Our flying club wants its own small trainer: an ultralight quadcopter, 240 mm from motor to motor across the diagonal. Members will build about 20 a year in the club workshop and fly them in the sports hall, or outdoors on dry, calm days. Beginners break things, so one broken arm mustn't scrap the frame. Pilots must be able to tell nose from tail in the air and keep control out to 100 m.

It has to fly on the packs we already own: flat two-cell lithium, 7.4 V, 1000 mAh, 25 C, 54 g, 78 x 34 x 11 mm, and up to 12 mm thick once they've aged. They have a mini T power plug, which takes up to 30 N to push in or pull out, a three-way JST-XH balance plug, and no protection circuit. I want packs changed at the field without tools, and they mustn't shift in a hard landing. The craft should look after the pack's voltage itself and stop its motors if the radio signal is lost. Ready to fly, keep it under 280 g and give me six minutes of hover. It should also lift 40 g hung under the middle, and still have twice its loaded weight in thrust. With propellers on, it must drop into our carry cases, 420 mm square and 100 mm deep inside.

For making it, we have a CNC mill and router, a lathe, a laser cutter, printers for filament, resin and nylon powder, a sheet-metal corner and an electronics bench. Outside we can call on the usual moulders, casters, platers, circuit-board houses, and hobby and fastener suppliers.

---

**What the brief fixes**

At 245 g the craft weighs 2.4 N, or 2.8 N with the extra 40 g. Twice the loaded weight is 5.6 N, so each rotor must give 1.4 N. I size the structure for 2 N per motor. The other loads are 30 N at the power plug and hard landings on the pack.

**1. Propellers that fit between the motors and the hub**

Motors 120 mm from the centre stand 170 mm apart. I choose 5 inch propellers, 131 mm across. Neighbouring discs clear each other by 39 mm, and each disc stops 54.5 mm from the centre.
- A 6 inch disc would reach in to 120 - 76 = 44 mm. The top plate lies at propeller height and extends to 47 mm, so they would collide.
- A 4 inch disc needs about 131/102 = 1.28 times the hover power. That would cut an estimated 6.9 minutes to 5.4.

**2. Direct drive**

For 1.8 N, the ideal power of this disc is 13 W. At half that efficiency it takes 27 W, which at 14,000 rpm is 0.018 N m. An 1804 outrunner wound for 2400 rpm per volt gives 0.018 N m at 4.5 A and 0.024 N m at 6 A, so no gearing is needed. Two 2 x 5 x 2.5 mm bearings carry each shaft, and a clip under the lower one takes the thrust.

Diagonal pairs turn the same way. Clockwise rotors have left-hand studs and black nuts; the others have right-hand studs and silver nuts. Drag then tightens every nut. Red propellers mark the tail and black ones the nose.

**3. The pack sits at the arms' level**

A one-piece arm plate is simpler, but the pack can't then lie at the arms' level. Slung under the plate, it lifts everything above by 7.5 mm, to 97 mm in a 100 mm case. Wherever the pack lies, one broken arm scraps the plate. I use four separate, identical arms and slide the pack between their roots.

The bay is 36.4 mm wide and 14.5 mm high. Low bolt heads leave 13.2 mm, so an aged 12 mm pack passes with 1.2 mm to spare. The spacers below the arms are 7 mm high for this: 6 mm ones would leave only 0.2 mm, which tolerances in sheet and spacers can use up. The pack sits 3 mm ahead of centre: 54 g x 3 mm balances the antenna and its fittings, 7 g x 23 mm aft.

A rubber-faced strap drawn to 25 N presses the pack down with 50 N. With friction of 0.5 on two faces it holds about 50 N, or 90 g. That is an estimate, since the pack's lower face lies on bare laminate, not rubber, and it holds only if the strap is drawn tight.

**4. Thin arms made stiff by a second layer**

All seven plates, arms included, are 1.5 mm phenolic laminate. It is light, doesn't conduct and doesn't screen the antenna. Its weakness is stiffness, about 7 GPa.
- Strength: an arm alone sees 2 N x 77.5 mm = 155 N mm at its root screws. Across 13.2 mm of net width that is 31 MPa, against roughly 100 MPa.
- Stiffness: the same arm alone would bend about 9 mm at the motor. So the deck runs out as a strip above each arm, tied to it by 6 mm spacers at root and tip. With rigid joints the tip screw then moves about 0.5 mm. Real joints will give more.

Woven carbon laminate is several times stiffer but conducts. If the thrust test shows soft arms, the same outlines can be cut from it. The foam under the power board and regulator covers their whole undersides, so the wiring allows for that.

Spacers, posts and feet are nylon. They weigh 7 g in all; aluminium ones would add almost 10 g.

**5. Electronics where there is already room**

- Each speed controller, 23 x 18 mm, lies sleeved in the 6 mm gap between arm and strip. Its 6.3 mm capacitor is too thick for the gap, so it rises into a slot in the strip.
- Power board, flight controller and receiver stack on foam above the deck. Without components the stack is 7.8 mm high, under 11 mm posts. The 5 V regulator sits beside it.
- The antenna stands on the top plate, clear of the discs.

**6. Current, wires and the unprotected pack**

Four motors at 6 A draw 24 A, and the electronics 0.25 A. Pack and plug are both good for 25 A, so full throttle leaves little margin. The draw has to be measured on a fresh pack, and the flight controller's throttle limit set to keep it under 25 A. The main leads are 16 AWG. Each arm has a 10 A fuse and 18 AWG wire; the regulator has a 1 A fuse. The arm wires go over the deck's edge and between the root spacers, away from the pack's path.

The flight controller averages pack voltage over 3 s. Under 7.0 V it sounds a buzzer and won't arm; under 6.6 V it lands the craft level. A lost signal cuts the throttle.

The craft's half of the power plug sits in a holder on the rear post, so the 30 N doesn't reach the solder joints. The balance plug parks in an empty socket on the deck.

**Making, for 20 a year**

- Plates: drilled and routed from sheet, all outlines flat and without tooling.
- Dome nuts: turned from 6061-T6 bar, tapped and cross-drilled; only the black ones are anodised.
- Plug holder: printed in PA12 powder, since its ribs, lips and pocket would need several set-ups to mill.
- Circuit boards: FR4, etched, placed and reflowed.
- Pads: cut from self-adhesive foam.
- Bought: motors, propellers, standoffs, screws, connectors, antenna, strap and sleeves.

**Assembly**

1. Screw each motor to its arm from below. Glue down its lead sleeve, then tape on the wired and sleeved controller.
2. Fit the deck with its corner posts, tip screws and tip spacers. Fit the top plate with the antenna.
3. Push the eight root screws up through the bottom plate and run a 7 mm spacer onto each. Thread the strap.
4. Lay on the arms, and fix each with two 6 mm spacers.
5. Add the deck, root posts and feet.
6. Stick down the boards and solder their wires from above. Add the balance socket, plug holder and plug.
7. Connect the antenna lead and fit the top plate with twelve screws.
8. Check each motor's direction before fitting propellers and nuts. Slide in the pack, draw the strap, park the balance plug and connect power last.

To change an arm, take out its two root screws, tip screw and foot, and unsolder its four supply and signal wires. The arm then drops clear and slides out.

**Check against the brief**

| Target | Verdict |
|---|---|
| 240 mm motor diagonal | Met: 2 x 120 = 240 mm |
| Under 280 g | To be weighed on the first one: 245 g by estimate, or 265 g with guards, lamps and separate strips, whose 20 g is an allowance until they are drawn |
| Case 420 x 420 x 100 mm | Met: 371 mm over the discs, 89.5 mm high. Guards may add 6 mm on each side, which makes 383 mm |
| Six minutes' hover | To be tested with the guards on: 0.8 Ah / 7 A = 6.9 min, or 6.0 min at 265 g with the lamps lit, which leaves nothing over for heavier guards |
| Twice the loaded weight in thrust | To be tested: 4 x 1.8 / 2.8 = 2.6, or 4 x 1.8 / 3.0 = 2.4 with the craft at 265 g |
| Lift 40 g | Lift to be tested with thrust. There is no mount yet: the bottom plate needs a place to tie the load under the middle, and only 4 mm is free under the strap on the ground, so a thicker load must hang on a cord |
| Packs up to 12 mm thick, changed without tools | Met: no tools needed, and 14.5 - 1.3 - 12 = 1.2 mm is left under the bolt heads for tolerances in sheet and spacers |
| Pack stays put in a hard landing | To be tested |
| 30 N at the plug | To be tested: the holder's ribs see only 5.5 MPa, but its lips and the nylon post carry the load too |
| Broken arm replaceable | Met for the arm itself, with some soldering, but missed when a crash also breaks the strip above it, which costs a new deck. The strips must become separate pieces screwed to the deck; how they lap it, and the stiffness of that joint, have to be worked out |
| Pack watch and signal-loss stop | Planned, but the model's boards are still bare: their components and software have to be worked out, then tested |
| Control to 100 m | To be tested |
| Nose told from tail | Missed: the propeller colours differ, but spinning blades blur. The craft needs white lamps at the nose and red ones at the tail. Places where they show from all sides, and their wiring, have to be worked out, and their brightness tested at 100 m |
| 20 a year | Met for the pieces drawn so far: 140 plates, 80 nuts, 160 boards and 20 plug holders a year, and no piece made for this craft needs a mould |

There are four more weak spots, and all of them stay open. The propellers are unguarded, and among beginners in a hall they can cut someone: each needs a guard round its tips, reaching at most 6 mm beyond the disc, because the top plate is only 54.5 - 47 = 7.5 mm away. How to fix a guard of at most 4 g, which leaves 20 - 4 x 4 = 4 g for the lamps and the strips' joints, and make it stiff enough to stay off the blades when pushed, has to be worked out. All additions together may weigh 20 g and draw 0.1 A, which leaves 0.8 Ah / (7 A x (265/245)^1.5 + 0.1 A) = 6.0 minutes of hover. There is no power switch, so the plug is the isolator, and hands reach it between the red propellers: I have yet to ask the club whether it wants a switch. The motor bearings have only shields against dust, so their life in the hall and outdoors on dry days needs a trial. The pack's own leads, the plug and the main leads to the power board lie ahead of every fuse, and a short there could start a fire: each pack needs a fuse in its plus lead, close to the cells, which the club must agree to.

The model below has no guards, lamps, separate strips, load mount or board components yet, and I won't release it until all five are in.

design.py (build123d, millimetres) builds the pieces and their assembly, and ends with product, the parts list, where each made piece names the folder of its shop programs. Its other words: bodies: what moves as one, the first standing still; joins: how the copies of a body hold; joints: a tree, each at 0 in the pose drawn; cables: drawn only; order: each copy with the way it comes from, and how far; show: about six seconds of the product at work; in_place: wound, tied or threaded where it sits; carries: the load of its use; yearly: how many are made in a year; spec: the ratings, loads, sizes and flows of such a product; drives: what moves each axis; tools: tool points with their payload; balances: it walks, flies, swims or balances. Part 1 of 2:

FILE: design.py
import math

from build123d import *


# Axes. The arms lie on x and y, and the nose points between the black propellers.
MOTOR_R = 120
ARMS = {"rear right": 0, "front right": 90, "front left": 180, "rear left": 270}
BLADE_ANGLES = [95, -3, 95, 7]
SPOKE_ANGLES = [-125, -25, 0, -105]
NOSE = 135
TAIL = NOSE - 180
WIRE_SIDES = dict(zip(ARMS, (1, -1, 1, -1)))  # each arm's wires enter the hub on its side away from the pack's path

# Layers
PLATE = 1.5
FOOT_H, SPACER_H, POST_H = 15, 6, 11
LOWER_SPACER_H = 7  # below the arms, so that a pack 12 thick passes under the corner bolts
HEX_AF = 5.5
ARM_Z = FOOT_H
BOTTOM_Z = ARM_Z - LOWER_SPACER_H - PLATE
DECK_Z = ARM_Z + PLATE + SPACER_H
TOP_Z = DECK_Z + PLATE + POST_H
ARM_TOP, DECK_TOP = ARM_Z + PLATE, DECK_Z + PLATE

# Frame screws
M3, M3_PITCH, M3_CLEAR = 3, 0.5, 3.2
ROOT_R, ROOT_PITCH = 42.5, 11
TIP_R = 97.5
CORNER = 23
SPARE_R = 32.5
TOP_SCREW_L = 6  # two screws share each 11 mm post, with 4.5 of thread each
TIP_SCREW_L, ROOT_SCREW_L, CORNER_BOLT_L = 16, 22, 6
BUTTON_D, BUTTON_H, BUTTON_KEY = 5.7, 1.65, 2
BOLT_HEAD_D, BOLT_HEAD_H, BOLT_HEAD_R = 5.5, 1.3, 0.8  # a low, rounded head, which a pack 12 thick slides under

# Bottom and top plates
STAR_R = 47
BOTTOM_TIP_W, BOTTOM_SIDE_R = 20, 46
TOP_TIP_W, TOP_SIDE_R = 19, 135
STAR_CORNER_R = 0.5
WINDOW_D = 51
SPARE_D = 3
STRAP_SLOT_L, STRAP_SLOT_W = 21, 4

# Arm
PAD_D = 30
WAIST_R, WAIST_W = 68, 16
ARM_ROOT_R, ARM_ROOT_END_R, ARM_LEAD_IN = 36.5, 32.5, 20  # the root guides the pack by a flat and a shallow lead-in
CLIP_HOLE_D, M2, M2_PITCH, M2_CLEAR = 6, 2, 0.4, 2.2
MOTOR_PITCHES = (12, 16)  # crossed hole pairs of an 1804 motor base
MOTOR_SCREW_L, CAP_HEAD_D, CAP_HEAD_H, CAP_HEAD_KEY = 4, 3.8, 2, 1.5

# Deck
DECK_W, DECK_CORNER_R, DECK_NOTCH_R = 54, 4, 2.5
STRIP_TIP_W, STRIP_SIDE_R = 8.6, 280
SLOT_INNER, SLOT_OUTER = (52.7, 4.2), (60.5, 3)  # centre and radius of each end

# Motor, from its mounting face
BELL_D, RING_BORE = 23, 21.4
RING_Z, RING_H, RIM_H = 3.5, 5.5, 1.2
SEAT_Z, SEAT_D = 13, 10
SPOKES, SPOKE_W, SPOKE_T = 3, 3.6, 1.2
BELL_WINDOW_R = 10.2
STUD_D, STUD_PITCH = 5, 0.8
STUD_L = 11.5
BASE_D, BASE_T, BASE_ARM_W, BASE_HUB_D = 20, 2.5, 4.5, 9
TUBE_D, TUBE_H, LAND_D = 7, 8.8, 4.2
STATOR_D, STATOR_H = 18, 4
STATOR_Z, TEETH, TOOTH_W, SHOE_T, SHOE_ANGLE, YOKE_D = 4.3, 12, 1.3, 0.7, 23, 9
COIL_H, COIL_ROOT, COIL_TIP = 6.2, (4.8, 2.2), (8, 3.6)  # radius and width at each end
POLES, MAGNET_ANGLE, MAGNET_Z, MAGNET_H, AIR_GAP = 14, 21, 4, 4.5, 0.2
SHAFT_D, SHAFT_TOP, SHAFT_END = 2, 12, -0.7
BEARING_D, BEARING_H, RACE_D, BEARING_ZS = 5, 2.5, 3, (0.5, 6.3)  # MR52ZZ
SHIM_D, SHIM_T, CLIP_D, CLIP_GROOVE_D, CLIP_T = 3, 0.2, 4, 1.5, 0.4  # DIN 6799
LEAD_SLEEVE_R, LEAD_SLEEVE_L, LEAD_SLEEVE_W, LEAD_SLEEVE_H, LEAD_SLEEVE_T = 9, 5, 4.8, 2, 0.25

# Propeller: radius, then the leading and trailing edge (across, up) and the thickness
HUB_D, HUB_H, HUB_BORE = 11, 6.5, 5.1
BLADE = [
    (3.5, (3.6, 5.0), (-3.6, 1.8), 2.2),
    (7, (6.3, 5.5), (-5.6, 1.6), 1.7),
    (12, (7.7, 5.9), (-6.3, 1.5), 1.4),
    (22, (8.6, 6.3), (-5.7, 1.5), 1.3),
    (33, (8.8, 6.4), (-4.8, 2.0), 1.2),
    (45, (8.0, 6.2), (-4.1, 3.0), 1.0),
    (55, (6.4, 5.9), (-3.5, 3.8), 0.8),
    (61, (4.7, 5.7), (-3.1, 4.3), 0.7),
    (64, (3.3, 5.5), (-2.7, 4.5), 0.6),
    (65.5, (1.5, 5.3), (-1.7, 4.8), 0.4),
]
AEROFOIL = [(1, 0.12, 0), (0.7, 0.7, 0.2), (0.35, 1, 0.15), (0.1, 0.65, -0.1)]  # share of chord; back and face in thicknesses

# Dome nut
NUT_H, NUT_FLANGE_D, NUT_FLANGE_H = 12.5, 13, 1.5
NUT_DOME_D, NUT_NOSE_R = 11, 2.8
NUT_TOMMY_D, NUT_TOMMY_Z = 2, 9.3
NUT_EDGE = 0.3
NUT_TAP_DRILL, NUT_THREAD_L, NUT_BORE_L = 4.2, 6.3, 7.6
NUT_ANGLES = [25, 165, 90, 30]

# Speed controller; holes are (x, y, diameter) from the middle of a board
ESC_R, ESC_L, ESC_W, ESC_T = 76.5, 23, 18, 1
ESC_Z = ARM_TOP + (SPACER_H - ESC_T) / 2
ESC_END = 9.7
CAP_D, CAP_L, CAP_R, CAP_Z = 6.3, 9, 50.5, 21.5
CAP_PITCH, CAP_LEAD_D = 2.5, 0.5
BRANCH_HOLE_D = 1.4  # takes tinned 18 AWG
ESC_HOLES = {
    "plus": (-ESC_END, -6.5, BRANCH_HOLE_D), "minus": (-ESC_END, 6.5, BRANCH_HOLE_D),
    "cap plus": (-ESC_END, -CAP_PITCH / 2, 0.7), "cap minus": (-ESC_END, CAP_PITCH / 2, 0.7),
    "signal": (-ESC_END, -3.6, 0.6), "ground": (-ESC_END, 3.6, 0.6),
    "A": (ESC_END, -5, 1.1), "B": (ESC_END, 0, 1.1), "C": (ESC_END, 5, 1.1),
}
SLEEVE_L, SLEEVE_T, SLEEVE_R, SLEEVE_NECK = 25, 0.2, 2.7, (17, 5.6, 2)
HOOD_L, HOOD_MOUTH = 4.3, (11.5, 5.6, 2)
BOARD_R = 1

# Boards in the hub, each on foam tape. Their wires lie on top, on the solder pads at (x, y), so no joint stands out underneath.
THIN_TAPE, TAPE, TAPE_R = 1, 2, 1
POWER_W, POWER_T, POWER_CHAMFER = 44, 1, 6
POWER_Z = DECK_TOP + THIN_TAPE
POWER_RIM = 19.7
POWER_PADS = {"plus": (8, -POWER_RIM), "minus": (1.5, -POWER_RIM), "regulator plus": (-POWER_RIM, 4), "regulator minus": (-POWER_RIM, 0.5)}
BRANCH_YS = {"far": 5, "near": 13.5}  # the far wire crosses to the other side of its arm
ARM_FUSE_A, LOGIC_FUSE_A = 10, 1
FC_W, FC_T, FC_CHAMFER = 36, 1, 4
FC_Z = POWER_Z + POWER_T + TAPE
FC_PAD_W = 28
FC_RIM = 16.4
FC_PADS = {"5 V": (FC_RIM, -2), "ground": (FC_RIM, 4.5), "channels": (FC_RIM, 1.2), "pack volts": (FC_RIM, -4.5)}
FC_OUTPUTS = {  # all clear of the receiver
    "rear right": {"signal": (FC_RIM, 8), "ground": (FC_RIM, 10)},
    "front right": {"signal": (10.5, FC_RIM), "ground": (8.5, FC_RIM)},
    "front left": {"signal": (-FC_RIM, 12.8), "ground": (-FC_RIM, 10.8)},
    "rear left": {"signal": (0, -FC_RIM), "ground": (2, -FC_RIM)},
}
RX_W, RX_L, RX_T, RX_AT = 17, 28, 0.8, (-10, -5.5)
RX_Z = FC_Z + FC_T + TAPE
RX_PAD_W, RX_PAD_L = 11, 18
RX_PADS = {"5 V": (4.5, 12.3), "ground": (-6.5, 12.3), "channels": (6.8, 12.3)}
RX_AERIAL = (-1.5, 11)
REG_W, REG_L, REG_T, REG_AT = 13, 16, 1, (0, 30.5)
REG_Z = DECK_TOP + TAPE
REG_RIM = 5
REG_PADS = {
    "plus": (-REG_RIM, -3), "minus": (-REG_RIM, -0.2), "receiver ground": (-REG_RIM, -6.3),
    "receiver 5 V": (REG_RIM, 1), "controller 5 V": (REG_RIM, -1.5), "pack volts": (REG_RIM, -3.9), "controller ground": (REG_RIM, -6.3),
}

# Pack and strap
PACK_L, PACK_W, PACK_H, PACK_R = 78, 34, 11, 2.5
PACK_Z = BOTTOM_Z + PLATE
PACK_AHEAD = 3
PACK_VOLTS, MOTOR_PEAK_A, THRUST_N, PAYLOAD_KG = 7.4, 6, 2, 0.04
WRAP_T, WRAP_MOUTH = 0.3, (27, 7)
STRAP_W, STRAP_T, STRAP_LAP = 16, 1.2, 22  # drawn to 25 N, its rubber face holds the pack against some 50 N, or 90 g
BUCKLE_L, BUCKLE_BAR, BUCKLE_Y = 7, 1.5, 10

# Battery connector, a mini T. The craft's half sits in a holder on the rear post.
PLUG_W, PLUG_H, PLUG_L, PLUG_PITCH = 10, 5, 6, 5
PLUG_BLADE_W, PLUG_BLADE_T, PLUG_BLADE_L = 3, 0.8, 4
PLUG_GRIP = 0.04  # the spring contacts stand so much closer than the blades
PLUG_GROOVE_X, PLUG_GROOVE_W, PLUG_GROOVE_DEPTH = 4.5, 1.3, 0.7
PLUG_CUP_D, PLUG_CUP_L = 3.2, 4  # each solder tag is drawn with its heat-shrink as one cup
PLUG_AT = (8, -10, POST_H - PLUG_H / 2)
PLUG_PULL_N = 30
HOLDER_PLAY, HOLDER_WALL, HOLDER_BORE, HOLDER_SPAN = 0.15, 1.8, 6.6, (-1.5, 6)
HOLDER_FOOT_W, HOLDER_FOOT_H, HOLDER_BACK, HOLDER_LIP, HOLDER_LEAD_IN = 12, 3, 4.8, 1.4, 0.3

# Balance plug, a three-way JST-XH, and the empty socket that parks it
BALANCE_W, BALANCE_L, BALANCE_H, BALANCE_PITCH, BALANCE_FLANGE = 8.2, 7.5, 4.1, 2.5, (9.8, 0.8)
BALANCE_BARB, BALANCE_BARB_X, BALANCE_BARB_L = 0.3, 2, 1.6
PARK_W, PARK_L, PARK_H, PARK_DEPTH, PARK_PLAY, PARK_AT = 9.9, 7, 5.75, 5, 0.05, (32, -8)

# Antenna on a front-mounted RP-SMA socket, whose nut lies under the top plate
ANTENNA_H, ANTENNA_BASE_D, ANTENNA_TIP_D, ANTENNA_TAPER_Z = 52, 8.4, 6.4, (10, 40)
ANTENNA_RIBS, RIB_PITCH, RIB_R = [(2, 6), (35, 5)], 1.1, 0.25  # first height and count of each band
SMA_D, SMA_PITCH = 6.35, 0.706  # 1/4-36 UNS
SMA_FLANGE_D, SMA_FLANGE_H = 9, 0.7
SMA_L, SMA_SHANK_L, SMA_FLAT = 5.5, 4.5, 2.6  # threads above and below the flange, and the lower one's flat
SMA_CLEAR, SMA_CLEAR_FLAT, SMA_CLEAR_R = 6.5, 2.75, 2  # D hole
SMA_WASHER_D, SMA_WASHER_BORE, SMA_WASHER_T = 9, 6.4, 0.5  # a lock washer, drawn flat and without its teeth
SMA_NUT_AF, SMA_NUT_T = 7.9, 1.8
SMA_TAIL_D, SMA_TAIL_L = 2.2, 2.5
ANTENNA_THREAD_L = 5.2  # it seats on the socket's mating face, 0.3 above the flange
ANTENNA_Z = TOP_Z + PLATE + SMA_FLANGE_H + SMA_L - ANTENNA_THREAD_L

UP = (Align.CENTER, Align.CENTER, Align.MIN)
DOWN = (Align.CENTER, Align.CENTER, Align.MAX)


def turned(point, angle):
    """A point, or a hole, carried round the craft's middle."""
    c, s = math.cos(math.radians(angle)), math.sin(math.radians(angle))
    return (point[0] * c - point[1] * s, point[0] * s + point[1] * c, *point[2:])


def on_each_arm(*points):
    return [turned(p, angle) for angle in ARMS.values() for p in points]


ROOT_PAIR = [(ROOT_R, -ROOT_PITCH / 2), (ROOT_R, ROOT_PITCH / 2)]
ROOTS, TIPS, CORNERS = on_each_arm(*ROOT_PAIR), on_each_arm((TIP_R, 0)), on_each_arm((CORNER, CORNER))
SPARES = on_each_arm((SPARE_R, 0))[1:]
MOTOR_HOLES = [turned((MOTOR_PITCHES[k % 2] / 2, 0), 45 + 90 * k) for k in range(4)]


def strand(side, y):
    """Whether a wire that ends at y across its arm stays on the side where it enters the hub."""
    return "near" if side * y > 0 else "far"


def branch_pad(arm, pole):
    """Where an arm's supply wire lies on the power board."""
    side = WIRE_SIDES[arm]
    return turned((POWER_RIM, side * BRANCH_YS[strand(side, ESC_HOLES[pole][1])]), ARMS[arm])


def star(tip_w, side_r):
    """Four square tips with hollow sides between them."""
    with BuildSketch() as outline:
        with BuildLine():
            for angle in ARMS.values():
                a, b, c = (turned(p, angle) for p in ((STAR_R, -tip_w / 2), (STAR_R, tip_w / 2), (tip_w / 2, STAR_R)))
                Line(a, b)
                RadiusArc(b, c, side_r)
        make_face()
        fillet(outline.vertices(), STAR_CORNER_R)
    return outline.sketch


def make_bottom_plate():
    with BuildPart() as plate:
        extrude(star(BOTTOM_TIP_W, BOTTOM_SIDE_R), amount=PLATE)
        with Locations(*ROOTS):
            Hole(M3_CLEAR / 2)
        with BuildSketch():
            with PolarLocations((PACK_W + STRAP_SLOT_W) / 2, 2, NOSE + 90):
                SlotOverall(STRAP_SLOT_L, STRAP_SLOT_W, rotation=90)
        extrude(amount=PLATE, mode=Mode.SUBTRACT)
    return plate.part


def make_top_plate():
    with BuildPart() as plate:
        extrude(star(TOP_TIP_W, TOP_SIDE_R), amount=PLATE)
        Hole(WINDOW_D / 2)
        with Locations(*ROOTS, *CORNERS):
            Hole(M3_CLEAR / 2)
        with Locations(*SPARES):
            Hole(SPARE_D / 2)
        with BuildSketch() as keyed:
            with Locations((SPARE_R, 0)):
                Circle(SMA_CLEAR / 2)
            split(bisect_by=Plane.YZ.offset(SPARE_R - SMA_CLEAR_FLAT))
            fillet(keyed.vertices().group_by(Axis.X)[0], SMA_CLEAR_R)
        extrude(amount=PLATE, mode=Mode.SUBTRACT)
    return plate.part


def make_arm():
    run, pad_r, waist = MOTOR_R - WAIST_R, PAD_D / 2, WAIST_W / 2
    side_r = (run**2 + waist**2 - pad_r**2) / (2 * (pad_r - waist))  # each side is one arc, tangent to the pad
    blend = Vector(MOTOR_R, 0) + Vector(-run, waist + side_r).normalized() * pad_r
    root = waist + side_r - math.sqrt(side_r**2 - (WAIST_R - ARM_ROOT_R) ** 2)
    point = root - (ARM_ROOT_R - ARM_ROOT_END_R)
    apex = ARM_ROOT_END_R - point * math.tan(math.radians(45 - ARM_LEAD_IN))
    with BuildPart() as arm:
        with BuildSketch() as outline:
            with BuildLine():
                Polyline((ARM_ROOT_R, root), (ARM_ROOT_END_R, point), (apex, 0), (ARM_ROOT_END_R, -point), (ARM_ROOT_R, -root))
                RadiusArc((ARM_ROOT_R, -root), (blend.X, -blend.Y), side_r)
                ThreePointArc((blend.X, -blend.Y), (MOTOR_R + pad_r, 0), blend)
                RadiusArc(blend, (ARM_ROOT_R, root), side_r)
            make_face()
            fillet(outline.vertices().filter_by_position(Axis.X, 0, ROOT_R), DECK_NOTCH_R)
        extrude(amount=PLATE)
        with Locations(*ROOT_PAIR, (TIP_R, 0)):
            Hole(M3_CLEAR / 2)
        with Locations((MOTOR_R, 0)):
            Hole(CLIP_HOLE_D / 2)
            with Locations(*MOTOR_HOLES):
                Hole(M2_CLEAR / 2)
    return arm.part


def capacitor_slot():
    (x0, r0), (x1, r1) = SLOT_INNER, SLOT_OUTER
    lean = math.asin((r0 - r1) / (x1 - x0))
    a, b = ((x + r * math.sin(lean), r * math.cos(lean)) for x, r in (SLOT_INNER, SLOT_OUTER))
    with BuildSketch() as slot:
        with BuildLine():
            Line(a, b)
            ThreePointArc(b, (x1 + r1, 0), (b[0], -b[1]))
            Line((b[0], -b[1]), (a[0], -a[1]))
            ThreePointArc((a[0], -a[1]), (x0 - r0, 0), a)
        make_face()
    return slot.sketch


def make_deck():
    half, tip = DECK_W / 2, STRIP_TIP_W / 2
    root = tip + STRIP_SIDE_R - math.sqrt(STRIP_SIDE_R**2 - (TIP_R - half) ** 2)
    with BuildPart() as deck:
        with BuildSketch() as outline:
            with BuildLine():
                for angle in ARMS.values():
                    a, b, c, d, e, f, g = (turned(p, angle) for p in ((half, -root), (TIP_R, -tip), (TIP_R + tip, 0), (TIP_R, tip), (half, root), (half, half), (root, half)))
                    RadiusArc(a, b, STRIP_SIDE_R)
                    ThreePointArc(b, c, d)
                    RadiusArc(d, e, STRIP_SIDE_R)
                    Polyline(e, f, g)
            make_face()
            by_radius = outline.vertices().group_by(lambda v: round(math.hypot(v.X, v.Y), 2))
            fillet(by_radius[1], DECK_CORNER_R)
            fillet(outline.vertices().group_by(lambda v: round(math.hypot(v.X, v.Y), 2))[0], DECK_NOTCH_R)
            slot = capacitor_slot()
            with PolarLocations(0, len(ARMS)):
                add(slot, mode=Mode.SUBTRACT)
        extrude(amount=PLATE)
        with Locations(*ROOTS, *CORNERS, *TIPS):
            Hole(M3_CLEAR / 2)
    return deck.part


def nut_dome():
    """The dome's flank: its radius, and where (r, z) it meets the round nose. It stands square on the flange."""
    side, rise = NUT_DOME_D / 2 - NUT_NOSE_R, NUT_H - NUT_NOSE_R - NUT_FLANGE_H
    reach = (side**2 + rise**2) / (2 * side)
    return reach + NUT_NOSE_R, (NUT_NOSE_R * (reach - side) / reach, NUT_H - NUT_NOSE_R + NUT_NOSE_R * rise / reach)


def make_dome_nut():
    flank_r, blend = nut_dome()
    flange, foot = NUT_FLANGE_D / 2, (NUT_DOME_D / 2, NUT_FLANGE_H)
    with BuildPart() as nut:
        with BuildSketch(Plane.XZ):
            with BuildLine():
                Polyline((0, NUT_H), (0, 0), (flange - NUT_EDGE, 0), (flange, NUT_EDGE), (flange, NUT_FLANGE_H - NUT_EDGE), (flange - NUT_EDGE, NUT_FLANGE_H), foot)
                RadiusArc(foot, blend, -flank_r)
                RadiusArc(blend, (0, NUT_H), -NUT_NOSE_R)
            make_face()
        revolve(axis=Axis.Z)
        Cylinder(NUT_TAP_DRILL / 2, NUT_BORE_L, align=UP, mode=Mode.SUBTRACT)
        Cylinder(STUD_D / 2, NUT_THREAD_L, align=UP, mode=Mode.SUBTRACT)
        Cone(STUD_D / 2 + NUT_EDGE, STUD_D / 2, NUT_EDGE, align=UP, mode=Mode.SUBTRACT)
        with Locations((0, 0, NUT_TOMMY_Z)):
            Cylinder(NUT_TOMMY_D / 2, NUT_FLANGE_D, rotation=(0, 90, 0), mode=Mode.SUBTRACT)
    return nut.part


def board(w, length, t, corner=0, holes=()):
    """A bare circuit board, or the pad under one."""
    with BuildPart() as bare:
        with BuildSketch() as outline:
            Rectangle(w, length)
            if corner:
                chamfer(outline.vertices(), corner)
            else:
                fillet(outline.vertices(), BOARD_R)
        extrude(amount=t)
        for x, y, d in holes:
            with Locations((x, y)):
                Hole(d / 2)
    return bare.part


def make_speed_controller():
    return board(ESC_L, ESC_W, ESC_T, holes=ESC_HOLES.values())


def make_power_board():
    return board(POWER_W, POWER_W, POWER_T, POWER_CHAMFER)


def make_flight_controller():
    return board(FC_W, FC_W, FC_T, FC_CHAMFER)


def make_receiver():
    return board(RX_W, RX_L, RX_T)


def make_regulator():
    return board(REG_W, REG_L, REG_T)


def pad(w, length, t):
    with BuildPart() as foam:
        with BuildSketch():
            RectangleRounded(w, length, TAPE_R)
        extrude(amount=t)
    return foam.part


def make_power_pad():
    return board(POWER_W, POWER_W, THIN_TAPE, POWER_CHAMFER)


def make_controller_pad():
    return pad(FC_PAD_W, FC_PAD_W, TAPE)


def make_receiver_pad():
    return pad(RX_PAD_W, RX_PAD_L, TAPE)


def make_regulator_pad():
    return pad(REG_W, REG_L, TAPE)


def hexagon(height, bore):
    with BuildPart() as post:
        with BuildSketch():
            RegularPolygon(HEX_AF / 2, 6, major_radius=False)
        extrude(amount=height)
        Hole(bore / 2)
    return post.part


def make_lower_spacer():
    return hexagon(LOWER_SPACER_H, M3)


def make_spacer():
    return hexagon(SPACER_H, M3)


def make_post():
    return hexagon(POST_H, M3)


def make_foot():
    return hexagon(FOOT_H, M3)


def shank(d, pitch, length):
    with BuildPart() as rod:
        Cylinder(d / 2, length, align=DOWN)
        chamfer(rod.edges().group_by(Axis.Z)[0], 0.7 * pitch)
    return rod.part


def make_button_screw(length):
    rim, crown = (BUTTON_D / 2, 0.25), (0.6 * BUTTON_KEY, BUTTON_H)
    with BuildPart() as screw:
        with BuildSketch(Plane.XZ):
            with BuildLine():
                Polyline(crown, (0, BUTTON_H), (0, 0), (BUTTON_D / 2, 0), rim)
                RadiusArc(rim, crown, -0.6 * BUTTON_D)
            make_face()
        revolve(axis=Axis.Z)
        add(shank(M3, M3_PITCH, length))
        with BuildSketch(Plane.XY.offset(BUTTON_H)):
            RegularPolygon(BUTTON_KEY / 2, 6, major_radius=False)
        extrude(amount=-0.6 * BUTTON_KEY, mode=Mode.SUBTRACT)
    return screw.part


def make_corner_bolt():
    with BuildPart() as bolt:
        Cylinder(BOLT_HEAD_D / 2, BOLT_HEAD_H, align=UP)
        fillet(bolt.edges().group_by(Axis.Z)[-1], BOLT_HEAD_R)
        add(shank(M3, M3_PITCH, CORNER_BOLT_L))
        with BuildSketch(Plane.XY.offset(BOLT_HEAD_H)):
            RegularPolygon(BUTTON_KEY / 2, 6, major_radius=False)
        extrude(amount=-0.6 * BUTTON_KEY, mode=Mode.SUBTRACT)
    return bolt.part


def make_motor_screw():
    with BuildPart() as screw:
        Cylinder(CAP_HEAD_D / 2, CAP_HEAD_H, align=UP)
        chamfer(screw.edges().group_by(Axis.Z)[-1], CAP_HEAD_H / 10)
        add(shank(M2, M2_PITCH, MOTOR_SCREW_L))
        with BuildSketch(Plane.XY.offset(CAP_HEAD_H)):
            RegularPolygon(CAP_HEAD_KEY / 2, 6, major_radius=False)
        extrude(amount=-0.55 * CAP_HEAD_H, mode=Mode.SUBTRACT)
    return screw.part


def ring(outer, bore, height):
    with BuildPart() as tube:
        Cylinder(outer / 2, height, align=UP)
        Hole(bore / 2)
    return tube.part


def make_motor_base():
    with BuildPart() as base:
        with BuildSketch():
            Rectangle(BASE_D, BASE_ARM_W, rotation=45)
            Rectangle(BASE_D, BASE_ARM_W, rotation=-45)
            Circle(BASE_D / 2, mode=Mode.INTERSECT)
            Circle(BASE_HUB_D / 2)
        extrude(amount=BASE_T)
        Cylinder((TUBE_D + 1) / 2, STATOR_Z, align=UP)  # shoulder under the stator
        Cylinder(TUBE_D / 2, TUBE_H, align=UP)
        Hole(LAND_D / 2)
        Cylinder(BEARING_D / 2, BEARING_ZS[0] + BEARING_H, align=UP, mode=Mode.SUBTRACT)
        with Locations((0, 0, BEARING_ZS[1])):
            Cylinder(BEARING_D / 2, BEARING_H, align=UP, mode=Mode.SUBTRACT)
        with Locations(*MOTOR_HOLES):
            Hole(M2 / 2)
    return base.part


def sector(outer_r, inner_r, angle):
    with BuildSketch() as face:
        with BuildLine():
            outer = CenterArc((0, 0), outer_r, -angle / 2, angle)
            inner = CenterArc((0, 0), inner_r, -angle / 2, angle)
            Line(outer @ 0, inner @ 0)
            Line(outer @ 1, inner @ 1)
        make_face()
    return face.sketch


def make_stator_core():
    shoe = sector(STATOR_D / 2, STATOR_D / 2 - SHOE_T, SHOE_ANGLE)
    with BuildPart() as core:
        with BuildSketch(Plane.XY.offset(STATOR_Z)):
            Circle(YOKE_D / 2)
            with PolarLocations(0, TEETH):
                Rectangle((STATOR_D - SHOE_T) / 2, TOOTH_W, align=(Align.MIN, Align.CENTER))
                add(shoe)
            Circle(TUBE_D / 2, mode=Mode.SUBTRACT)
        extrude(amount=STATOR_H)
    return core.part


def make_winding():
    middle = STATOR_Z + STATOR_H / 2
    with BuildPart() as coil:
        for radius, width in (COIL_ROOT, COIL_TIP):
            with BuildSketch(Plane.YZ.offset(radius)):
                with Locations((0, middle)):
                    RectangleRounded(width, COIL_H, 0.45 * width)
        loft()
        with Locations((0, 0, middle)):
            Box(STATOR_D, TOOTH_W, STATOR_H, mode=Mode.SUBTRACT)
    with BuildPart() as winding:
        with PolarLocations(0, TEETH):
            add(coil.part)
        with Locations((0, 0, STATOR_Z - 0.8)):
            add(ring(2 * COIL_ROOT[0] + 1, YOKE_D, 0.6))  # the wire from coil to coil
    return winding.part


def make_bearing_outer_ring():
    # Balls, cage and shields are drawn as part of this ring
    with BuildPart() as outer:
        add(ring(BEARING_D, RACE_D + 0.1, BEARING_H))
        for z in (0, BEARING_H):
            with Locations((0, 0, z)):
                Cylinder(LAND_D / 2, 0.4, mode=Mode.SUBTRACT)  # the shields lie below the faces
    return outer.part


def make_bearing_inner_ring():
    return ring(RACE_D, SHAFT_D, BEARING_H)


def make_rotor_ring():
    return ring(BELL_D, RING_BORE, RING_H)


def make_magnets():
    pole = sector(RING_BORE / 2 - 0.05, STATOR_D / 2 + AIR_GAP, MAGNET_ANGLE)
    with BuildPart() as magnets:
        with BuildSketch(Plane.XY.offset(MAGNET_Z)):
            Circle(RING_BORE / 2)
            Circle(RING_BORE / 2 - 0.2, mode=Mode.SUBTRACT)  # the glue bed
            with PolarLocations(0, POLES):
                add(pole)
        extrude(amount=MAGNET_H)
    return magnets.part


def make_rotor_cap():
    under, rim, hub = RING_Z + RING_H, RING_Z + RING_H + RIM_H, SEAT_Z - 0.6
    spigot = MAGNET_Z + MAGNET_H
    with BuildSketch() as windows:
        Circle(BELL_WINDOW_R - 0.1)
        Circle(SEAT_D / 2 + 0.3, mode=Mode.SUBTRACT)
        with PolarLocations(0, SPOKES):
            Rectangle(BELL_D, SPOKE_W, align=(Align.MIN, Align.CENTER), mode=Mode.SUBTRACT)
        fillet(windows.vertices(), 1.6)
    with BuildPart() as cap:
        with BuildSketch(Plane.XZ):
            Polygon(
                (0, SHAFT_TOP), (SHAFT_D / 2, SHAFT_TOP), (SHAFT_D / 2, TUBE_H), (RACE_D / 2, TUBE_H), (SEAT_D / 2, hub - SPOKE_T),
                (BELL_WINDOW_R, rim - 0.6), (BELL_WINDOW_R, spigot), (RING_BORE / 2, spigot), (RING_BORE / 2, under), (BELL_D / 2, under),
                (BELL_D / 2, rim - 0.2), (BELL_D / 2 - 0.2, rim), (BELL_D / 2 - 0.7, rim), (BELL_WINDOW_R - 1.5, rim + 1.2), (SEAT_D / 2, hub),
                (SEAT_D / 2, SEAT_Z), (STUD_D / 2, SEAT_Z), (STUD_D / 2, SEAT_Z + STUD_L - 0.5), (STUD_D / 2 - 0.5, SEAT_Z + STUD_L), (0, SEAT_Z + STUD_L),
                align=None,
            )
        revolve(axis=Axis.Z)
        extrude(windows.sketch, amount=SEAT_Z, mode=Mode.SUBTRACT)
    return cap.part


def make_motor_shaft():
    with BuildPart() as shaft:
        with Locations((0, 0, SHAFT_END)):
            Cylinder(SHAFT_D / 2, SHAFT_TOP - SHAFT_END, align=UP)
        with Locations((0, 0, BEARING_ZS[0] - SHIM_T - CLIP_T)):
            add(ring(CLIP_D, CLIP_GROOVE_D, CLIP_T), mode=Mode.SUBTRACT)
    return shaft.part


def make_shim():
    return ring(SHIM_D, SHAFT_D, SHIM_T)


def make_clip():
    with BuildPart() as clip:
        add(ring(CLIP_D, CLIP_GROOVE_D, CLIP_T))
        Box(CLIP_D, 0.85 * CLIP_GROOVE_D, CLIP_T, align=(Align.MIN, Align.CENTER, Align.MIN), mode=Mode.SUBTRACT)
    return clip.part


def make_lead_sleeve():
    """Glued to the arm, it keeps the motor's three leads flat, 1.5 under the bell."""
    with BuildPart() as sleeve:
        with BuildSketch(Plane.YZ):
            RectangleRounded(LEAD_SLEEVE_W, LEAD_SLEEVE_H, 0.45 * LEAD_SLEEVE_H)
            SlotOverall(LEAD_SLEEVE_W - 2 * LEAD_SLEEVE_T, LEAD_SLEEVE_H - 2 * LEAD_SLEEVE_T, mode=Mode.SUBTRACT)
        extrude(amount=-LEAD_SLEEVE_L)
    return sleeve.part


def make_propeller(hand):
    """Hand 1 turns anticlockwise, seen from above, and -1 clockwise."""
    with BuildPart() as blade:
        for radius, (lead_y, lead_z), (trail_y, trail_z), thick in BLADE:
            lead, trail = Vector(hand * lead_y, lead_z), Vector(hand * trail_y, trail_z)
            back = [lead + (trail - lead) * s + Vector(0, up * thick * 0.8) for s, up, _ in AEROFOIL]
            face = [lead + (trail - lead) * s + Vector(0, (down - 0.1) * thick) for s, _, down in AEROFOIL]
            with BuildSketch(Plane.YZ.offset(radius)):
                with BuildLine():
                    Spline(*back, lead, *reversed(face))
                    Line(face[0], back[0])
                make_face()
        loft()
    with BuildPart() as propeller:
        Cylinder(HUB_D / 2, HUB_H, align=UP)
        with PolarLocations(0, 2):
            add(blade.part)
        with Locations((0, 0, HUB_H)):
            Cylinder(NUT_FLANGE_D / 2 + 0.5, HUB_H, align=UP, mode=Mode.SUBTRACT)  # seat of the nut
        Hole(HUB_BORE / 2)
    return propeller.part


def make_sleeve():
    """Shrunk onto the board's edges, and necked in past its ends. A hood runs on to the capacitor and covers its leads."""
    body, shoulder = (ESC_W + 2 * SLEEVE_T, SPACER_H, SLEEVE_R), ESC_L / 2 - BOARD_R / 4
    sections = [(-SLEEVE_L / 2 - HOOD_L, HOOD_MOUTH), (-SLEEVE_L / 2, SLEEVE_NECK), (-shoulder, body), (shoulder, body), (SLEEVE_L / 2, SLEEVE_NECK)]
    with BuildPart() as sleeve:
        for less, mode in ((0, Mode.ADD), (SLEEVE_T, Mode.SUBTRACT)):
            for x, (w, h, r) in sections:
                with BuildSketch(Plane.YZ.offset(x)):
                    RectangleRounded(w - 2 * less, h - 2 * less, r - less)
            loft(ruled=True, mode=mode)
    return sleeve.part


def make_capacitor():
    """It lies along x, with its leads bent down into the controller's holes."""
    reach, drop = ESC_R - ESC_END - CAP_R, CAP_Z - ESC_Z + 0.5
    with BuildPart() as capacitor:
        with BuildSketch(Plane.YZ):
            Circle(CAP_D / 2)
        extrude(amount=CAP_L)
        fillet(capacitor.edges().filter_by(GeomType.CIRCLE), 0.5)
        with Locations((CAP_L - 1.6, 0, 0)):
            Torus(CAP_D / 2 + 0.2, 0.5, rotation=(0, 90, 0), mode=Mode.SUBTRACT)  # the can's bead
        for y in (-CAP_PITCH / 2, CAP_PITCH / 2):
            with BuildLine():
                FilletPolyline((CAP_L - 1, y, 0), (reach, y, 0), (reach, y, -drop), radius=0.8)
            with BuildSketch(Plane.YZ.offset(CAP_L - 1)):
                with Locations((y, 0)):
                    Circle(CAP_LEAD_D / 2)
            sweep()
    return capacitor.part


def pack_body(less):
    with BuildPart() as body:
        with Locations((0, 0, PACK_H / 2)):
            Box(PACK_L - 2 * less, PACK_W - 2 * less, PACK_H - 2 * less)
        fillet(body.edges(), PACK_R - less)
    return body.part


def make_battery_cells():
    return pack_body(WRAP_T)


def make_battery_wrap():
    """The shrink sleeve, which leaves an oval open at each end."""
    with BuildPart() as wrap:
        add(pack_body(0))
        add(pack_body(WRAP_T), mode=Mode.SUBTRACT)
        with BuildSketch(Plane.YZ):
            with Locations((0, PACK_H / 2)):
                Ellipse(WRAP_MOUTH[0] / 2, WRAP_MOUTH[1] / 2)
        extrude(amount=PACK_L, both=True, mode=Mode.SUBTRACT)
    return wrap.part


def make_battery_strap():
    """Round the pack and through the bottom plate's slots. Under the plate it passes its buckle and is laid back on itself."""
    under = -PLATE - STRAP_T
    with BuildPart() as strap:
        with BuildSketch(Plane.YZ):
            with BuildSketch(mode=Mode.PRIVATE) as held:
                with Locations((0, -PLATE)):
                    Rectangle(PACK_W, PLATE + PACK_H, align=(Align.CENTER, Align.MIN))
                fillet(held.vertices().group_by(Axis.Y)[-1], PACK_R)
            offset(held.sketch, STRAP_T)
            add(held.sketch, mode=Mode.SUBTRACT)
            with Locations((BUCKLE_Y, under)):
                Rectangle(STRAP_LAP, STRAP_T, align=(Align.MAX, Align.MAX))
        extrude(amount=STRAP_W / 2, both=True)
        with BuildSketch(Plane.XY.offset(under + BUCKLE_BAR / 2)):  # the buckle is drawn as part of the strap
            with Locations((0, BUCKLE_Y)):
                RectangleRounded(STRAP_W + 2 * BUCKLE_BAR, BUCKLE_L, BUCKLE_BAR)
                Rectangle(STRAP_W, BUCKLE_L - 2 * BUCKLE_BAR, mode=Mode.SUBTRACT)
        extrude(amount=-BUCKLE_BAR)
    return strap.part


def plug_half(side):
    """One half of the battery connector, with its mating face on x = 0; the pack's half (side -1) is the shrouded one."""
    grip = PLUG_GRIP if side < 0 else 0
    with BuildPart() as half:
        with BuildSketch(Plane.YZ):
            RectangleRounded(PLUG_W, PLUG_H, PLUG_H / 10)
        extrude(amount=side * PLUG_L)
        with Locations((side * PLUG_GROOVE_X, 0)):
            with GridLocations(0, PLUG_W, 1, 2):
                Box(PLUG_GROOVE_W, 2 * PLUG_GROOVE_DEPTH, PLUG_H, mode=Mode.SUBTRACT)  # grip grooves
        with BuildSketch(Plane.YZ.offset(side * PLUG_L)):
            with GridLocations(PLUG_PITCH, 0, 2, 1):
                Circle(PLUG_CUP_D / 2)
        extrude(amount=side * PLUG_CUP_L)
        with BuildSketch(Plane.YZ):
            for pole, angle in ((1, 90), (-1, 0)):  # the blades stand in a T, which keys them
                with Locations((-pole * PLUG_PITCH / 2, 0)):
                    Rectangle(PLUG_BLADE_W - grip, PLUG_BLADE_T - grip, rotation=angle)
        extrude(amount=-PLUG_BLADE_L, mode=Mode.ADD if side > 0 else Mode.SUBTRACT)
    return half.part


def make_power_plug():
    return plug_half(1)


def make_battery_socket():
    return plug_half(-1)


def make_plug_holder():
    """It drops over the rear post, with x pointing aft. Lips on the deck's corner keep it from turning, ribs in the plug's grooves
    take the push and pull of the pack's half, and the top plate shuts both in."""
    (face, across, up), (back, front) = PLUG_AT, HOLDER_SPAN
    pocket_w, floor = PLUG_W + 2 * HOLDER_PLAY, up - PLUG_H / 2
    with BuildPart() as holder:
        with BuildSketch(Plane.XY.offset(-HOLDER_LIP)) as foot:
            Rectangle(HOLDER_FOOT_W, HOLDER_FOOT_W, rotation=45)
            fillet(foot.vertices().sort_by(Axis.X)[-1], HOLDER_FOOT_W / 2 - HOLDER_PLAY)
            split(bisect_by=Plane.YZ.offset(-HOLDER_BACK))
        extrude(amount=HOLDER_LIP + HOLDER_FOOT_H)
        with BuildSketch(Plane.YZ.offset(back)) as cradle:
            outer, inner, web = across - pocket_w / 2 - HOLDER_WALL, -HOLDER_BORE / 2, -HOLDER_FOOT_W / 2
            Polygon((inner, 0), (inner, POST_H), (outer, POST_H), (outer, floor - HOLDER_WALL), (across, floor - HOLDER_WALL), (web, 0), align=None)
            fillet(cradle.vertices().group_by(Axis.X)[0].sort_by(Axis.Y)[0], HOLDER_WALL)
        extrude(amount=front - back)
        with BuildSketch():  # the deck's corner
            with Locations((-DECK_CORNER_R * math.sqrt(2), 0)):
                RectangleRounded(4 * DECK_CORNER_R + 2 * HOLDER_PLAY, 4 * DECK_CORNER_R + 2 * HOLDER_PLAY, DECK_CORNER_R + HOLDER_PLAY, rotation=45)
        extrude(amount=-HOLDER_LIP, mode=Mode.SUBTRACT)
        Cylinder(HOLDER_BORE / 2, HOLDER_FOOT_H, align=UP, mode=Mode.SUBTRACT)
        Cone(HOLDER_BORE / 2 + HOLDER_LEAD_IN, HOLDER_BORE / 2, HOLDER_LEAD_IN, align=UP, mode=Mode.SUBTRACT)
        with BuildSketch(Plane.XY.offset(floor)):
            with Locations((face - PLUG_GROOVE_X, across)):
                Rectangle(4 * PLUG_L, pocket_w)
                with GridLocations(0, pocket_w, 1, 2):
                    Rectangle(PLUG_GROOVE_W - 2 * HOLDER_PLAY, 2 * PLUG_GROOVE_DEPTH, mode=Mode.SUBTRACT)
        extrude(amount=PLUG_H, mode=Mode.SUBTRACT)
        mouth = holder.edges().group_by(Axis.Z)[-1].filter_by(Axis.X).filter_by(lambda e: abs(e.center().Y - across) < pocket_w / 2 + 0.01)
        chamfer(mouth, HOLDER_LEAD_IN)
    return holder.part


def make_balance_plug():
    """Its nose is on x = 0, and its wires leave toward +x."""
    flange_w, flange_t = BALANCE_FLANGE
    top, foot = BALANCE_H / 2, BALANCE_BARB_X + BALANCE_BARB_L
    with BuildPart() as plug:
        with BuildSketch(Plane.YZ):
            Rectangle(BALANCE_W, BALANCE_H)
        extrude(amount=BALANCE_L)
        chamfer(plug.edges().group_by(Axis.X)[0], BALANCE_BARB)
        with BuildSketch(Plane.YZ.offset(BALANCE_L)):
            Rectangle(flange_w, BALANCE_H)
        extrude(amount=-flange_t)
        with BuildSketch(*(Plane.XZ.offset(y) for y in (-BALANCE_PITCH, BALANCE_PITCH))):  # two barbs, ramped both ways
            Polygon((BALANCE_BARB_X, top), (foot, top), (foot - BALANCE_BARB, top + BALANCE_BARB), (foot - 2 * BALANCE_BARB, top + BALANCE_BARB), align=None)
        extrude(amount=flange_t / 2, both=True)
        with BuildSketch(Plane.YZ):
            with GridLocations(BALANCE_PITCH, 0, 3, 1):
                Rectangle(1, 1)
        extrude(amount=BALANCE_L / 2, mode=Mode.SUBTRACT)
    return plug.part


def make_balance_socket():
    """A housing without pins, about the same origin as the plug. The plug's barbs catch in the windows of its slit wall."""
    with BuildPart() as socket:
        with BuildSketch(Plane.YZ.offset(PARK_DEPTH)):
            Rectangle(PARK_W, PARK_H)
        extrude(amount=-PARK_L)
        with BuildSketch(Plane.YZ):
            Rectangle(BALANCE_W + 2 * PARK_PLAY, BALANCE_H + 2 * PARK_PLAY)
        extrude(amount=PARK_DEPTH, mode=Mode.SUBTRACT)
        with BuildSketch():
            with Locations((BALANCE_BARB_X + BALANCE_BARB_L / 2, 0)):
                with GridLocations(0, 2 * BALANCE_PITCH, 1, 2):
                    Rectangle(BALANCE_BARB_L + 2 * PARK_PLAY, 1)
            with GridLocations(0, BALANCE_W - 0.4, 1, 2):
                Rectangle(PARK_DEPTH, 0.5, align=(Align.MIN, Align.CENTER))
        extrude(amount=PARK_H, mode=Mode.SUBTRACT)
    return socket.part


def make_antenna():
    base, tip, (low, high) = ANTENNA_BASE_D / 2, ANTENNA_TIP_D / 2, ANTENNA_TAPER_Z
    with BuildPart() as antenna:
        with BuildSketch(Plane.XZ):
            with BuildLine():
                Polyline((0, ANTENNA_H), (0, 0), (base, 0), (base, low), (tip, high), (tip, ANTENNA_H - tip))
                RadiusArc((tip, ANTENNA_H - tip), (0, ANTENNA_H), -tip)
            make_face()
            for first, count in ANTENNA_RIBS:
                for z in (first + k * RIB_PITCH for k in range(count)):
                    with Locations((base + (tip - base) * max(z - low, 0) / (high - low), z)):
                        Circle(RIB_R, mode=Mode.SUBTRACT)
        revolve(axis=Axis.Z)
        Cylinder(SMA_D / 2, ANTENNA_THREAD_L, align=UP, mode=Mode.SUBTRACT)
    return antenna.part


def make_antenna_washer():
    return ring(SMA_WASHER_D, SMA_WASHER_BORE, SMA_WASHER_T)


def make_antenna_nut():
    with BuildPart() as nut:
        with BuildSketch():
            RegularPolygon(SMA_NUT_AF / 2, 6, major_radius=False)
        extrude(amount=SMA_NUT_T)
        Hole(SMA_D / 2)
    return nut.part


def make_antenna_socket():
    """Its flange bears on the top plate, on z = 0, and the flat of its shank keeps it from turning."""
    with BuildPart() as socket:
        add(shank(SMA_D, SMA_PITCH, SMA_SHANK_L))
        split(bisect_by=Plane.YZ.offset(-SMA_FLAT))
        Cylinder(SMA_FLANGE_D / 2, SMA_FLANGE_H, align=UP)
        Cylinder(SMA_D / 2, SMA_FLANGE_H + SMA_L, align=UP)
        chamfer(socket.edges().group_by(Axis.Z)[-1], 0.4)
        Cylinder(SMA_TAIL_D / 2, SMA_SHANK_L + SMA_TAIL_L, align=DOWN)
    return socket.part

if __name__ == "__main__":
    arms = [Rot(0, 0, angle) for angle in ARMS.values()]
    stators = [arm * Pos(MOTOR_R, 0, ARM_TOP) for arm in arms]
    axes = [Pos(*p) for p in on_each_arm((MOTOR_R, 0, ARM_TOP))]
    bells = [axis * Rot(0, 0, angle) for axis, angle in zip(axes, SPOKE_ANGLES)]
    hubs = [axis * Pos(0, 0, SEAT_Z) * Rot(0, 0, angle) for axis, angle in zip(axes, BLADE_ANGLES)]
    nuts = [axis * Pos(0, 0, SEAT_Z + HUB_H) * Rot(0, 0, angle) for axis, angle in zip(axes, NUT_ANGLES)]
    roots = [arm * Pos(*p) for arm in arms for p in ROOT_PAIR]
    tips = [arm * Pos(TIP_R, 0) for arm in arms]
    corners = [arm * Pos(CORNER, CORNER) for arm in arms]
    along, below = Rot(0, 0, NOSE), Rot(180, 0, 0)
    pack = along * Pos(PACK_AHEAD, 0, PACK_Z)
    holder = Pos(CORNER, -CORNER, DECK_TOP) * Rot(0, 0, TAIL)
    plug = holder * Pos(*PLUG_AT) * Rot(0, 0, 180)
    park = Pos(*PARK_AT, DECK_TOP + PARK_H / 2) * Rot(0, 0, TAIL)
    aerial = Pos(SPARE_R, 0, TOP_Z)

    arm, lower_spacer, spacer, post, foot = make_arm(), make_lower_spacer(), make_spacer(), make_post(), make_foot()
    top_screw, tip_screw, root_screw = (make_button_screw(length) for length in (TOP_SCREW_L, TIP_SCREW_L, ROOT_SCREW_L))
    corner_bolt, motor_screw, dome_nut = make_corner_bolt(), make_motor_screw(), make_dome_nut()
    base, core, winding, outer, inner = make_motor_base(), make_stator_core(), make_winding(), make_bearing_outer_ring(), make_bearing_inner_ring()
    rotor_ring, magnets, cap, shaft, shim, clip = make_rotor_ring(), make_magnets(), make_rotor_cap(), make_motor_shaft(), make_shim(), make_clip()
    anticlockwise, clockwise = make_propeller(1), make_propeller(-1)
    controller, sleeve, capacitor, lead_sleeve = make_speed_controller(), make_sleeve(), make_capacitor(), make_lead_sleeve()

    assembly = Compound(children=[
        Pos(0, 0, BOTTOM_Z) * make_bottom_plate(),  # Bottom plate-1
        *[at * Pos(0, 0, ARM_Z) * arm for at in arms],  # Arm
        Pos(0, 0, DECK_Z) * make_deck(),  # Deck-1
        Pos(0, 0, TOP_Z) * make_top_plate(),  # Top plate-1
        *[at * Pos(0, 0, PACK_Z) * lower_spacer for at in roots],  # Lower spacer
        *[at * Pos(0, 0, ARM_TOP) * spacer for at in roots + tips],  # Spacer
        *[at * Pos(0, 0, DECK_TOP) * post for at in roots + corners],  # Post
        *[at * foot for at in tips],  # Foot
        *[at * Pos(0, 0, BOTTOM_Z) * below * root_screw for at in roots],  # Root screw
        *[at * Pos(0, 0, DECK_TOP) * tip_screw for at in tips],  # Tip screw
        *[at * Pos(0, 0, DECK_Z) * below * corner_bolt for at in corners],  # Corner bolt
        *[at * Pos(0, 0, TOP_Z + PLATE) * top_screw for at in roots + corners],  # Top screw
        *[at * base for at in stators],  # Motor base
        *[at * core for at in stators],  # Stator core
        *[at * winding for at in stators],  # Stator winding
        *[at * Pos(0, 0, z) * outer for at in stators for z in BEARING_ZS],  # Bearing outer ring
        *[at * Pos(0, 0, z) * inner for at in bells for z in BEARING_ZS],  # Bearing inner ring
        *[at * shaft for at in bells],  # Motor shaft
        *[at * Pos(0, 0, BEARING_ZS[0] - SHIM_T) * shim for at in bells],  # Shaft shim
        *[at * Pos(0, 0, BEARING_ZS[0] - SHIM_T - CLIP_T) * clip for at in bells],  # Shaft clip
        *[at * Pos(0, 0, RING_Z) * rotor_ring for at in bells],  # Rotor ring
        *[at * magnets for at in bells],  # Rotor magnets
        *[at * cap for at in bells[0::2]],  # Left-hand rotor cap
        *[at * cap for at in bells[1::2]],  # Right-hand rotor cap
        *[at * Pos(*p, -PLATE) * below * motor_screw for at in stators for p in MOTOR_HOLES],  # Motor screw
        *[at * Pos(-LEAD_SLEEVE_R, 0, LEAD_SLEEVE_H / 2) * lead_sleeve for at in stators],  # Lead sleeve
        hubs[0] * clockwise,  # Red clockwise propeller-1
        hubs[1] * anticlockwise,  # Black anticlockwise propeller-1
        hubs[2] * clockwise,  # Black clockwise propeller-1
        hubs[3] * anticlockwise,  # Red anticlockwise propeller-1
        *[at * dome_nut for at in nuts[0::2]],  # Black nut
        *[at * dome_nut for at in nuts[1::2]],  # Silver nut
        *[at * Pos(ESC_R, 0, ESC_Z) * controller for at in arms],  # Speed controller
        *[at * Pos(ESC_R, 0, ESC_Z + ESC_T / 2) * sleeve for at in arms],  # Sleeve
        *[at * Pos(CAP_R, 0, CAP_Z) * capacitor for at in arms],  # Capacitor
        Pos(0, 0, DECK_TOP) * make_power_pad(),  # Power pad-1
        Pos(0, 0, POWER_Z) * make_power_board(),  # Power board-1
        Pos(0, 0, FC_Z - TAPE) * make_controller_pad(),  # Controller pad-1
        Pos(0, 0, FC_Z) * make_flight_controller(),  # Flight controller-1
        Pos(*RX_AT, RX_Z - TAPE) * make_receiver_pad(),  # Receiver pad-1
        Pos(*RX_AT, RX_Z) * make_receiver(),  # Receiver-1
        Pos(*REG_AT, DECK_TOP) * make_regulator_pad(),  # Regulator pad-1
        Pos(*REG_AT, REG_Z) * make_regulator(),  # Regulator-1
        pack * make_battery_cells(),  # Battery cells-1
        pack * make_battery_wrap(),  # Battery wrap-1
        along * Pos(0, 0, PACK_Z) * make_battery_strap(),  # Battery strap-1
        holder * make_plug_holder(),  # Plug holder-1
        plug * make_power_plug(),  # Power plug-1
        plug * make_battery_socket(),  # Battery socket-1
        park * make_balance_socket(),  # Balance socket-1
        park * make_balance_plug(),  # Balance plug-1
        aerial * Pos(0, 0, PLATE) * make_antenna_socket(),  # Antenna socket-1
        aerial * below * make_antenna_washer(),  # Antenna washer-1
        aerial * Pos(0, 0, -SMA_WASHER_T) * below * make_antenna_nut(),  # Antenna nut-1
        Pos(SPARE_R, 0, ANTENNA_Z) * make_antenna(),  # Antenna-1
    ])


def copies(piece, first, last=None):
    return [f"{piece}-{k}" for k in range(first, (last or first) + 1)]


def thread(male, d, pitch, z0, z1, at=(0, 0)):
    return {"male": male, "d": d, "pitch": pitch, "from": [*at, z0], "to": [*at, z1]}


def made(folder, material, finish, **more):
    return {"folder": folder, "material": material, "finish": finish, **more}


def bought(name, material, finish, grams, **more):
    return {"bought": name, "material": material, "finish": finish, "grams": grams, **more}


def lead(d, finish, *points, sleeved=False):
    """A wire on the frame; at each point it runs as the circle through its neighbours does. In a sleeve, before its last bend, it runs straight."""
    p = [Vector(point) for point in points]
    chords = [b - a for a, b in zip(p, p[1:])]
    ways = [(a.normalized() * b.length + b.normalized() * a.length).normalized() for a, b in zip(chords, chords[1:])]
    if sleeved:
        ways[-2:] = [chords[-2].normalized()] * 2
    first, last = (c.normalized() * 2 * c.normalized().dot(w) - w for c, w in ((chords[0], ways[0]), (chords[-1], ways[-1])))
    return {"d": d, "finish": finish, "through": [["frame", list(at), list(way)] for at, way in zip(p, [first, *ways, last])]}


def land(pad, z, at=(0, 0)):
    """Where a wire lies on a board's pad or hole."""
    return (at[0] + pad[0], at[1] + pad[1], z)


def aft(at, along, across, z):
    """A point so far aft of a place, and so far to its right."""
    return land(turned((along, across), TAIL), z, at)


def cup(side, pole):
    """The end of a solder cup on the battery connector: side 1 is the craft's, and pole 1 is plus."""
    along, across, up = PLUG_AT
    return aft((CORNER, -CORNER), along - side * (PLUG_L + PLUG_CUP_L), across + pole * PLUG_PITCH / 2, DECK_TOP + up)


def pack_end(across, z):
    """Where a lead meets its cell's tab, under the wrap."""
    return turned((PACK_AHEAD + WRAP_T - PACK_L / 2, across, PACK_Z + z), NOSE)


# Silicone wire of 16, 18, 22, 24, 26 and 30 AWG, and coaxial cable
MAIN_D, BRANCH_D, FEED_D, PHASE_D, LOGIC_D, SIGNAL_D, COAX_D = 2.5, 2, 1.6, 1.4, 1.3, 0.8, 1.1
RED, BLACK, WHITE, BLUE, VIOLET, ORANGE = "#d8342c rubber", "black rubber", "#f0f0f0 rubber", "#2c48c0 rubber", "#5a4a96 rubber", "#d8683c rubber"
ESC_AT, ESC_TOP, POWER_TOP, FC_TOP, RX_TOP, REG_TOP = (ESC_R, 0), ESC_Z + ESC_T, POWER_Z + POWER_T, FC_Z + FC_T, RX_Z + RX_T, REG_Z + REG_T
SOLDER = 0.8  # a wire's middle above its pad
PHASE_YS = {"A": -PHASE_D, "B": 0, "C": PHASE_D}
COIL_END_R, COIL_END_Z = 5.5, ARM_TOP + STATOR_Z + (STATOR_H - COIL_H - PHASE_D) / 2
BALANCE_ENDS = {way: aft(PARK_AT, BALANCE_L, k * BALANCE_PITCH, DECK_TOP + PARK_H / 2) for k, way in enumerate(("minus", "middle", "plus"), -1)}  # 0, 3.7 and 7.4 V
AERIAL_END = (SPARE_R, 0, TOP_Z + PLATE - SMA_SHANK_L - SMA_TAIL_L)

# The way of each wire between its two ends. An arm's wires go over the deck's edge beside the hub's side corner, and between the root spacers.
WAYS = {
    "far branch": [(22.1, 14, 29.5), (29.1, 17.7, 24.1), (32.4, 14.1, 19.3), (33.5, 10.6, 17.8), (35.6, 4.1, 18.2), (42.9, -1.1, 20.7), (52.2, -3.6, 18.9), (59.9, -4.6, 20.3)],
    "near branch": [(27.1, 20, 26.1), (33.8, 17.5, 20.9), (35.5, 12.8, 18.5), (36, 9.1, 17.7), (38.1, 3.8, 17.7), (41.7, 1.1, 17.9), (54.7, 2.5, 18), (59.5, 4.4, 19.7)],
    "far throttle": [(24.5, 12.5, 29.9), (28.1, 14.6, 24.6), (30.7, 11.6, 19.9), (32.6, 6.1, 18.1), (36.7, 1.1, 17.7), (43.4, -1.3, 17.8), (50.9, -2.3, 18), (58.8, -2.9, 18.3)],
    "near throttle": [(25.4, 14.2, 30.5), (30.9, 17.4, 25.4), (32.7, 15.5, 18), (32.3, 7.9, 17.1), (36.8, 1.8, 17.1), (44, -0.8, 17), (51.8, -0.4, 17.3), (59.4, 1.5, 17.9)],
    "front left signal": [(-19.3, 3.7, 30.8), (-21.6, -5.3, 31.4)],
    "front left ground": [(-18, 1.7, 30.1), (-20.6, -7, 31.2)],
    "rear left signal": [(-4.6, -18.5, 30.1), (-9.4, -21.1, 30.8)],
    "rear left ground": [(-3, -18.8, 30.2), (-7.8, -21.4, 30.8)],
    "phase A": [(90.3, -6.3, 21.4), (94.8, -6.4, 20.9), (98.8, -4.6, 19.3)],
    "phase B": [(92.6, -6, 19.8), (96.5, -5.3, 18.4), (103.7, -0.4, 17.4)],
    "phase C": [(91.9, 5.1, 20), (97.1, 4.3, 18.8), (101.5, 2.6, 17.9)],
    "pack plus": [(29.8, -44.5, 14.2), (32.7, -46.5, 17.8), (34.3, -46.4, 26)],
    "pack minus": [(24.9, -47.5, 12.9), (27.9, -50, 15.7), (30.9, -50.6, 25)],
    "main plus": [(12, -23, 30.4)],
    "main minus": [(7.1, -25, 30.2)],
    "balance middle": [(30.8, -34.9, 20.6), (38.6, -32.2, 23.7), (41.7, -29, 25.1), (42.5, -25, 25.7)],
    "balance minus": [(30.5, -36.7, 19.7), (39.8, -31.8, 22.5), (41.2, -28.9, 23.6), (40, -23, 25.4)],
    "balance plus": [(33.3, -31.8, 18.7), (42.9, -29.6, 22.8), (44.1, -27.6, 24.2), (44.4, -24.5, 25.5)],
    "regulator plus": [(-16.9, 10.5, 27), (-13.7, 16.6, 27), (-9.7, 22.2, 27.5)],
    "regulator minus": [(-19.1, 8.4, 29.7), (-16, 16.6, 29.9), (-10.9, 23.8, 29)],
    "receiver 5 V": [(9.3, 22.1, 32.9), (8.9, 16.2, 33.2), (7.8, 14.4, 33.6), (5.7, 12.6, 34.3)],
    "receiver ground": [(-8.4, 20.8, 30.8), (-11.6, 16.5, 32.7), (-14.3, 11.7, 33.1)],
    "controller 5 V": [(13.2, 19, 32.2), (15, 16.5, 32.1), (16.4, 13.8, 31.9)],
    "controller ground": [(8, 17.6, 30.7), (12.1, 11, 30.9)],
    "pack volts": [(9.1, 21, 31), (13, 13.9, 32.6), (15.5, 5, 32.5)],
    "channels": [(4, 6.1, 31.4), (10.8, 4.7, 30.3)],
    "aerial": [(-11.1, -0.8, 33.7), (-10.6, -3.7, 33.5), (-8.6, -8.6, 33.6), (-6, -11, 33.7), (8.5, -9.8, 32.3), (19.6, -5.8, 29.1), (24.9, -3.3, 26.9), (28.5, -1.7, 26.6), (31, -0.6, 27.6)],
}


def arm_wires(arm):
    side, wires = WIRE_SIDES[arm], []

    def laid(*points, hand=1):
        return [turned((x, hand * y, z), ARMS[arm]) for x, y, z in points]

    for pole, colour in (("plus", RED), ("minus", BLACK)):
        way = laid(*WAYS[f"{strand(side, ESC_HOLES[pole][1])} branch"], hand=side)
        wires.append(lead(BRANCH_D, colour, land(branch_pad(arm, pole), POWER_TOP + BRANCH_D / 2), *way, *laid(land(ESC_HOLES[pole], ESC_TOP + BRANCH_D / 2, ESC_AT))))
    for core, colour in (("signal", BLUE), ("ground", BLACK)):
        way = [*WAYS.get(f"{arm} {core}", []), *laid(*WAYS[f"{strand(side, ESC_HOLES[core][1])} throttle"], hand=side)]
        wires.append(lead(SIGNAL_D, colour, land(FC_OUTPUTS[arm][core], FC_TOP + SIGNAL_D / 2), *way, *laid(land(ESC_HOLES[core], ESC_Z - SIGNAL_D / 2, ESC_AT))))
    for phase, y in PHASE_YS.items():
        mouths = [(MOTOR_R - LEAD_SLEEVE_R - back, y, ARM_TOP + LEAD_SLEEVE_H / 2) for back in (LEAD_SLEEVE_L, 0)]
        way = laid(land(ESC_HOLES[phase], ESC_TOP + SOLDER, ESC_AT), *WAYS[f"phase {phase}"], *mouths, (MOTOR_R - COIL_END_R, y, COIL_END_Z))
        wires.append(lead(PHASE_D, BLACK, *way, sleeved=True))
    return wires
